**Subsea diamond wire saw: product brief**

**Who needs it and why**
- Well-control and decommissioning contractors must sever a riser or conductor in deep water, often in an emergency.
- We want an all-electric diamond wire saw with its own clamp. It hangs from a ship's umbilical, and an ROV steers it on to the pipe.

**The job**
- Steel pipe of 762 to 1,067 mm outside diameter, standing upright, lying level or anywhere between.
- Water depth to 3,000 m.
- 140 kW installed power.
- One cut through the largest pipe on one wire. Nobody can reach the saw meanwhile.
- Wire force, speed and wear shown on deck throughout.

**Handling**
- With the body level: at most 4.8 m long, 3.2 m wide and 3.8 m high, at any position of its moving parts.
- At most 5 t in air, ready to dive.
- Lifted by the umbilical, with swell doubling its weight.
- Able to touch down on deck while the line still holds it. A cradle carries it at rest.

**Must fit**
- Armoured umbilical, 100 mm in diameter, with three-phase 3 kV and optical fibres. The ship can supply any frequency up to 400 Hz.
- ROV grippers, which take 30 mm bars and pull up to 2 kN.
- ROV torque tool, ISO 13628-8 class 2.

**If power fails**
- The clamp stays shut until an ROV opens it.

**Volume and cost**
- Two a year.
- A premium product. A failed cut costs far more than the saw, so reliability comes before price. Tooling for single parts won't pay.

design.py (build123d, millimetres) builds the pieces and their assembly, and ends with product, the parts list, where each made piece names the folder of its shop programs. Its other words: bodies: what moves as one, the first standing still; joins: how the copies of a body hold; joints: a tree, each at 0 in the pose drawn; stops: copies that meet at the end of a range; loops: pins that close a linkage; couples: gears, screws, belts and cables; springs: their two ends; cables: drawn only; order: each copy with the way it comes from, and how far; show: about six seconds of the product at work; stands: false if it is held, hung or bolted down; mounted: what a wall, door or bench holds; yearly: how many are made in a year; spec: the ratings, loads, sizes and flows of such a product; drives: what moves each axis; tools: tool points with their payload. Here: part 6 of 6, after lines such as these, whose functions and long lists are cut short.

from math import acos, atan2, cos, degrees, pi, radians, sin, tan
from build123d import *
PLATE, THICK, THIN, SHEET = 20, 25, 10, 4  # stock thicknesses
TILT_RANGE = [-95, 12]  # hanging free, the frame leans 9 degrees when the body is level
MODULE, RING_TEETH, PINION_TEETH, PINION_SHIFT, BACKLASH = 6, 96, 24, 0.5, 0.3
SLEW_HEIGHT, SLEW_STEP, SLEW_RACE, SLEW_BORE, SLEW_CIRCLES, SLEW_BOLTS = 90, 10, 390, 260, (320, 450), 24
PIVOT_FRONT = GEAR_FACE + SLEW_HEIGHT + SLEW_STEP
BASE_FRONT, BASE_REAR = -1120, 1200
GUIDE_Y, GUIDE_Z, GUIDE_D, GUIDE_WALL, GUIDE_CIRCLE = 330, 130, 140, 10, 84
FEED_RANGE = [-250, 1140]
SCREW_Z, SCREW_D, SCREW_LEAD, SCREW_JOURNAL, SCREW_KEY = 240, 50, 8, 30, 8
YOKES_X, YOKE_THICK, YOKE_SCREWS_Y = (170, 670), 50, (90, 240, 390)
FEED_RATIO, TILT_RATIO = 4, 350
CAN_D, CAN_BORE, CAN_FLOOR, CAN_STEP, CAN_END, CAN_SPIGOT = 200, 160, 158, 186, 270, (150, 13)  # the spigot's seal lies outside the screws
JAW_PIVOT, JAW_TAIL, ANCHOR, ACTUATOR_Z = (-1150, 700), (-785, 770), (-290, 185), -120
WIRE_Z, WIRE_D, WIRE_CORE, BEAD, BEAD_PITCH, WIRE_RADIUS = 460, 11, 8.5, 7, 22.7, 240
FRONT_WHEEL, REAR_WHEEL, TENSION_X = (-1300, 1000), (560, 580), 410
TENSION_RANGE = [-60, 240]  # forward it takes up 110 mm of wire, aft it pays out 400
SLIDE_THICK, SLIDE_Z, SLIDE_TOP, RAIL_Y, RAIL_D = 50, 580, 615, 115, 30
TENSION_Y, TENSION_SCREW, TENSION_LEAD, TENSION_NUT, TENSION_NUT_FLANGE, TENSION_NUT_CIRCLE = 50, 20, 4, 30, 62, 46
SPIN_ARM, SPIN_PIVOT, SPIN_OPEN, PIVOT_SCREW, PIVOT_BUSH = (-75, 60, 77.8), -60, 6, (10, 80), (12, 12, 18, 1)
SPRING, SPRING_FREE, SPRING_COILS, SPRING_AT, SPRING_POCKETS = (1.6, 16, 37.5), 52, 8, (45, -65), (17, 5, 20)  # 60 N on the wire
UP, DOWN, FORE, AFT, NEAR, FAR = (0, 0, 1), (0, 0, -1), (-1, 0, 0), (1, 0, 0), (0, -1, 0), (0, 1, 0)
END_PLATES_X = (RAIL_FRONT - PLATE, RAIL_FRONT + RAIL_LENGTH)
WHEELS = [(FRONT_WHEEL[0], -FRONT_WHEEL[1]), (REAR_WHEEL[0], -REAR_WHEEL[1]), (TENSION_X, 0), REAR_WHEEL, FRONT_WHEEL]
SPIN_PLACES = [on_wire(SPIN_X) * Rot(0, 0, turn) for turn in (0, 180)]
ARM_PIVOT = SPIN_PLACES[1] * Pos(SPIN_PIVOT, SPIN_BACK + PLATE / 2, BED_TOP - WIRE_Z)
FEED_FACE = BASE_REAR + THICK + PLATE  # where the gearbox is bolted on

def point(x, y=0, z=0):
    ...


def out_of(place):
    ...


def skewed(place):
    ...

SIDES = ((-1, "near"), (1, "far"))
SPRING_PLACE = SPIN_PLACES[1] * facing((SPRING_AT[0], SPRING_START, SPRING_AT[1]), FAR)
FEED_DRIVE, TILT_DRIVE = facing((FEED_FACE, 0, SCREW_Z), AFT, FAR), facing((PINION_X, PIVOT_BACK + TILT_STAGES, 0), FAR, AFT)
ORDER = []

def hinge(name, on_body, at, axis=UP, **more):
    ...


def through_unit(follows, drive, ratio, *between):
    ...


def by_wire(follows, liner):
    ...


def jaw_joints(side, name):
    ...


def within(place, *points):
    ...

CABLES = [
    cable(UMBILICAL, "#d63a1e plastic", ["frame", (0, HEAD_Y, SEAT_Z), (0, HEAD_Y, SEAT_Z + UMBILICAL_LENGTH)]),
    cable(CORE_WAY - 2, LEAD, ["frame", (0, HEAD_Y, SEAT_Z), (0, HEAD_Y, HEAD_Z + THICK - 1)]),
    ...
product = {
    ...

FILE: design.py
    "joints": [
        {"name": "tilt", "type": "hinge", "on": "frame", "moves": "base", "at": point(0, PIVOT_FRONT - SLEW_HEIGHT / 2, 0), "axis": FAR, "range": TILT_RANGE},
        hinge("pinion", "base", TILT_DRIVE.position, FAR),
        hinge("tilt rotor", "base", (TILT_DRIVE * Pos(0, 0, CAN_STEP)).position, FAR),
        *[joint for side in SIDES for joint in jaw_joints(*side)],
        {"name": "feed", "type": "slide", "on": "base", "moves": "bow", "at": point(sum(YOKES_X) / 2, 0, GUIDE_Z), "axis": FORE, "range": FEED_RANGE},
        hinge("feed screw", "base", (BASE_REAR, 0, SCREW_Z), AFT),
        hinge("feed rotor", "base", (FEED_FACE + CAN_STEP, 0, SCREW_Z), AFT),
        {**hinge("near drive wheel", "bow", (*WHEELS[1], WIRE_Z)), "name": "wire"},
        hinge("far drive wheel", "bow", (*WHEELS[3], WIRE_Z)),
        hinge("near front wheel", "bow", (*WHEELS[0], WIRE_Z)),
        hinge("far front wheel", "bow", (*WHEELS[4], WIRE_Z)),
        {"name": "tension", "type": "slide", "on": "bow", "moves": "tension slide", "at": point(TENSION_X, 0, SLIDE_Z), "axis": AFT, "range": TENSION_RANGE},
        hinge("tension screw", "bow", (END_PLATES_X[1] + PLATE, TENSION_Y, SLIDE_Z), AFT),
        hinge("tension wheel", "tension slide", (*WHEELS[2], WIRE_Z)),
        hinge("spin arm", "bow", (ARM_PIVOT * Pos(0, 0, PIVOT_SCREW[1] / 2)).position, range=[0, SPIN_OPEN]),
        *[hinge(f"{name} spin roller", carrier, skewed(place).position, out_of(skewed(place)))
          for place, name, carrier in zip(SPIN_PLACES, ("outer", "inner"), ("bow", "spin arm"))],
    ],
    "loops": [{"between": [f"{name} rod", f"{name} jaw"], "at": point(JAW_TAIL[0], side * JAW_TAIL[1], ACTUATOR_Z), "axis": UP} for side, name in SIDES],
    "couples": [
        {"follows": "pinion", "drive": "tilt", "ratio": RING_TEETH / PINION_TEETH, "between": ["Pinion-1", "Slew gear-1"]},
        through_unit("tilt rotor", "pinion", TILT_RATIO, "Tilt input-1", "Tilt output-1"),
        through_unit("feed screw", "feed", 360 / SCREW_LEAD, "Feed screw-1", "Feed nut-1"),
        through_unit("feed rotor", "feed screw", FEED_RATIO, "Feed input-1", "Feed output-1"),
        through_unit("tension screw", "tension", -360 / TENSION_LEAD, "Tension screw-1", "Tension nut-1"),
        by_wire("near front wheel", 1), by_wire("far front wheel", 2), {**by_wire("tension wheel", 3), "crossed": True}, by_wire("far drive wheel", 5),
    ],
    "stops": [
        {"joint": "feed", "at": FEED_RANGE[0], "between": ["Guide bush-3", "Rear stop-1"]},
        {"joint": "feed", "at": FEED_RANGE[1], "between": ["Guide bush-1", "Front stop-1"]},
        {"joint": "tension", "at": TENSION_RANGE[0], "between": ["Rail bush-1", "End plate-1"]},
        {"joint": "tension", "at": TENSION_RANGE[1], "between": ["Rail bush-2", "End plate-2"]},
        {"joint": "spin arm", "at": 0, "between": ["Spin roller-2", "Diamond wire-1"]},
        {"joint": "spin arm", "at": SPIN_OPEN, "between": ["Spin arm-1", "Spring post-1"]},
    ],
    "springs": [{"copy": "Spin spring-1", "from": ["spin arm", point(*SPRING_PLACE.position)], "to": ["bow", point(*within(SPRING_PLACE, (0, 0, SPRING[2]))[0])]}],
    "drives": [
        # Through 1,400:1 the tilt's brake holds 56 kNm. The drive limits the motor to 27 Nm, which give the joint's peak and 7.5 kNm at the pinion;
        # the gearbox would bear the motor's full 54 Nm (19 kNm)
        {"joint": "tilt", "by": ["Long servo stator-1", "Long servo rotor-1"], "rated": 24000, "peak": 30000, "speed": 3, "brake": True},
        # The motor's peak puts 205 Nm on the feed screw, whose key and journal bear 460
        {"joint": "feed", "by": ["Servo stator-1", "Servo rotor-1"], "rated": 28000, "peak": 42000, "speed": 20, "brake": True},
        # A jaw's screw locks itself
        *[{"joint": f"{name} jaw", "by": [f"Actuator-{k}", f"Actuator rod-{k}"], "rated": 48000, "peak": 52500, "speed": 1}
          for k, (_, name) in enumerate(SIDES, 1)],
        # With 4 kN in the strands each wet liner passes 450 Nm; the peak only brings the wheels up to speed
        *[{"joint": joint, "by": [f"Wire stator-{k}", f"Wire rotor-{k}"], "rated": 450, "peak": 700, "speed": 6900}
          for k, joint in enumerate(("wire", "far drive wheel"), 1)],
        {"joint": "tension", "by": ["Tension motor-1", "Tension output-1"], "rated": 7500, "peak": 11000, "speed": 10},
        *[{"joint": f"{name} spin roller", "by": [f"Spin motor-{k}", f"Spin shaft-{k}"], "rated": 1.5, "peak": 3, "speed": 42600}
          for k, name in enumerate(("outer", "inner"), 1)],
    ],
    "tools": [{"on": "Diamond wire-1", "at": point(FRONT_WHEEL[0] - WIRE_RADIUS, 0, WIRE_Z), "payload_kg": 0}],
    "cables": CABLES,
    "order": ORDER,
    "show": [
        {"move": {"feed": -250, "near jaw": 20, "far jaw": 20, "tilt": -55}, "seconds": 1.2},
        {"move": {"tilt": 0}, "seconds": 1},
        {"move": {"near jaw": -5, "far jaw": -5}, "seconds": 0.8},
        {"move": {"feed": 1140, "wire": 2880, "outer spin roller": -17300, "inner spin roller": 17300, "tension": 40}, "seconds": 2.5, "steady": True},
        {"move": {"feed": 0, "tension": 0, "near jaw": 0, "far jaw": 0}, "seconds": 1},
    ],
    "stands": False,
    "mounted": ["Umbilical socket-1"],  # it hangs free from the umbilical, and lies in a cradle on deck
    "spec": {"grams": 3500000, "volts": 3000, "watts": 140000, "ip": 68,
             "loads": [{"on": "Axle-1", "newtons": 9000, "way": [0.8, 0.6, 0]}, {"on": "Handle-1", "newtons": 2000, "way": FAR},
                       *[{"on": f"Grip plate-{k}", "newtons": 24000, "way": [-0.6, -0.8, 0]} for k in (5, 6)]]},
}
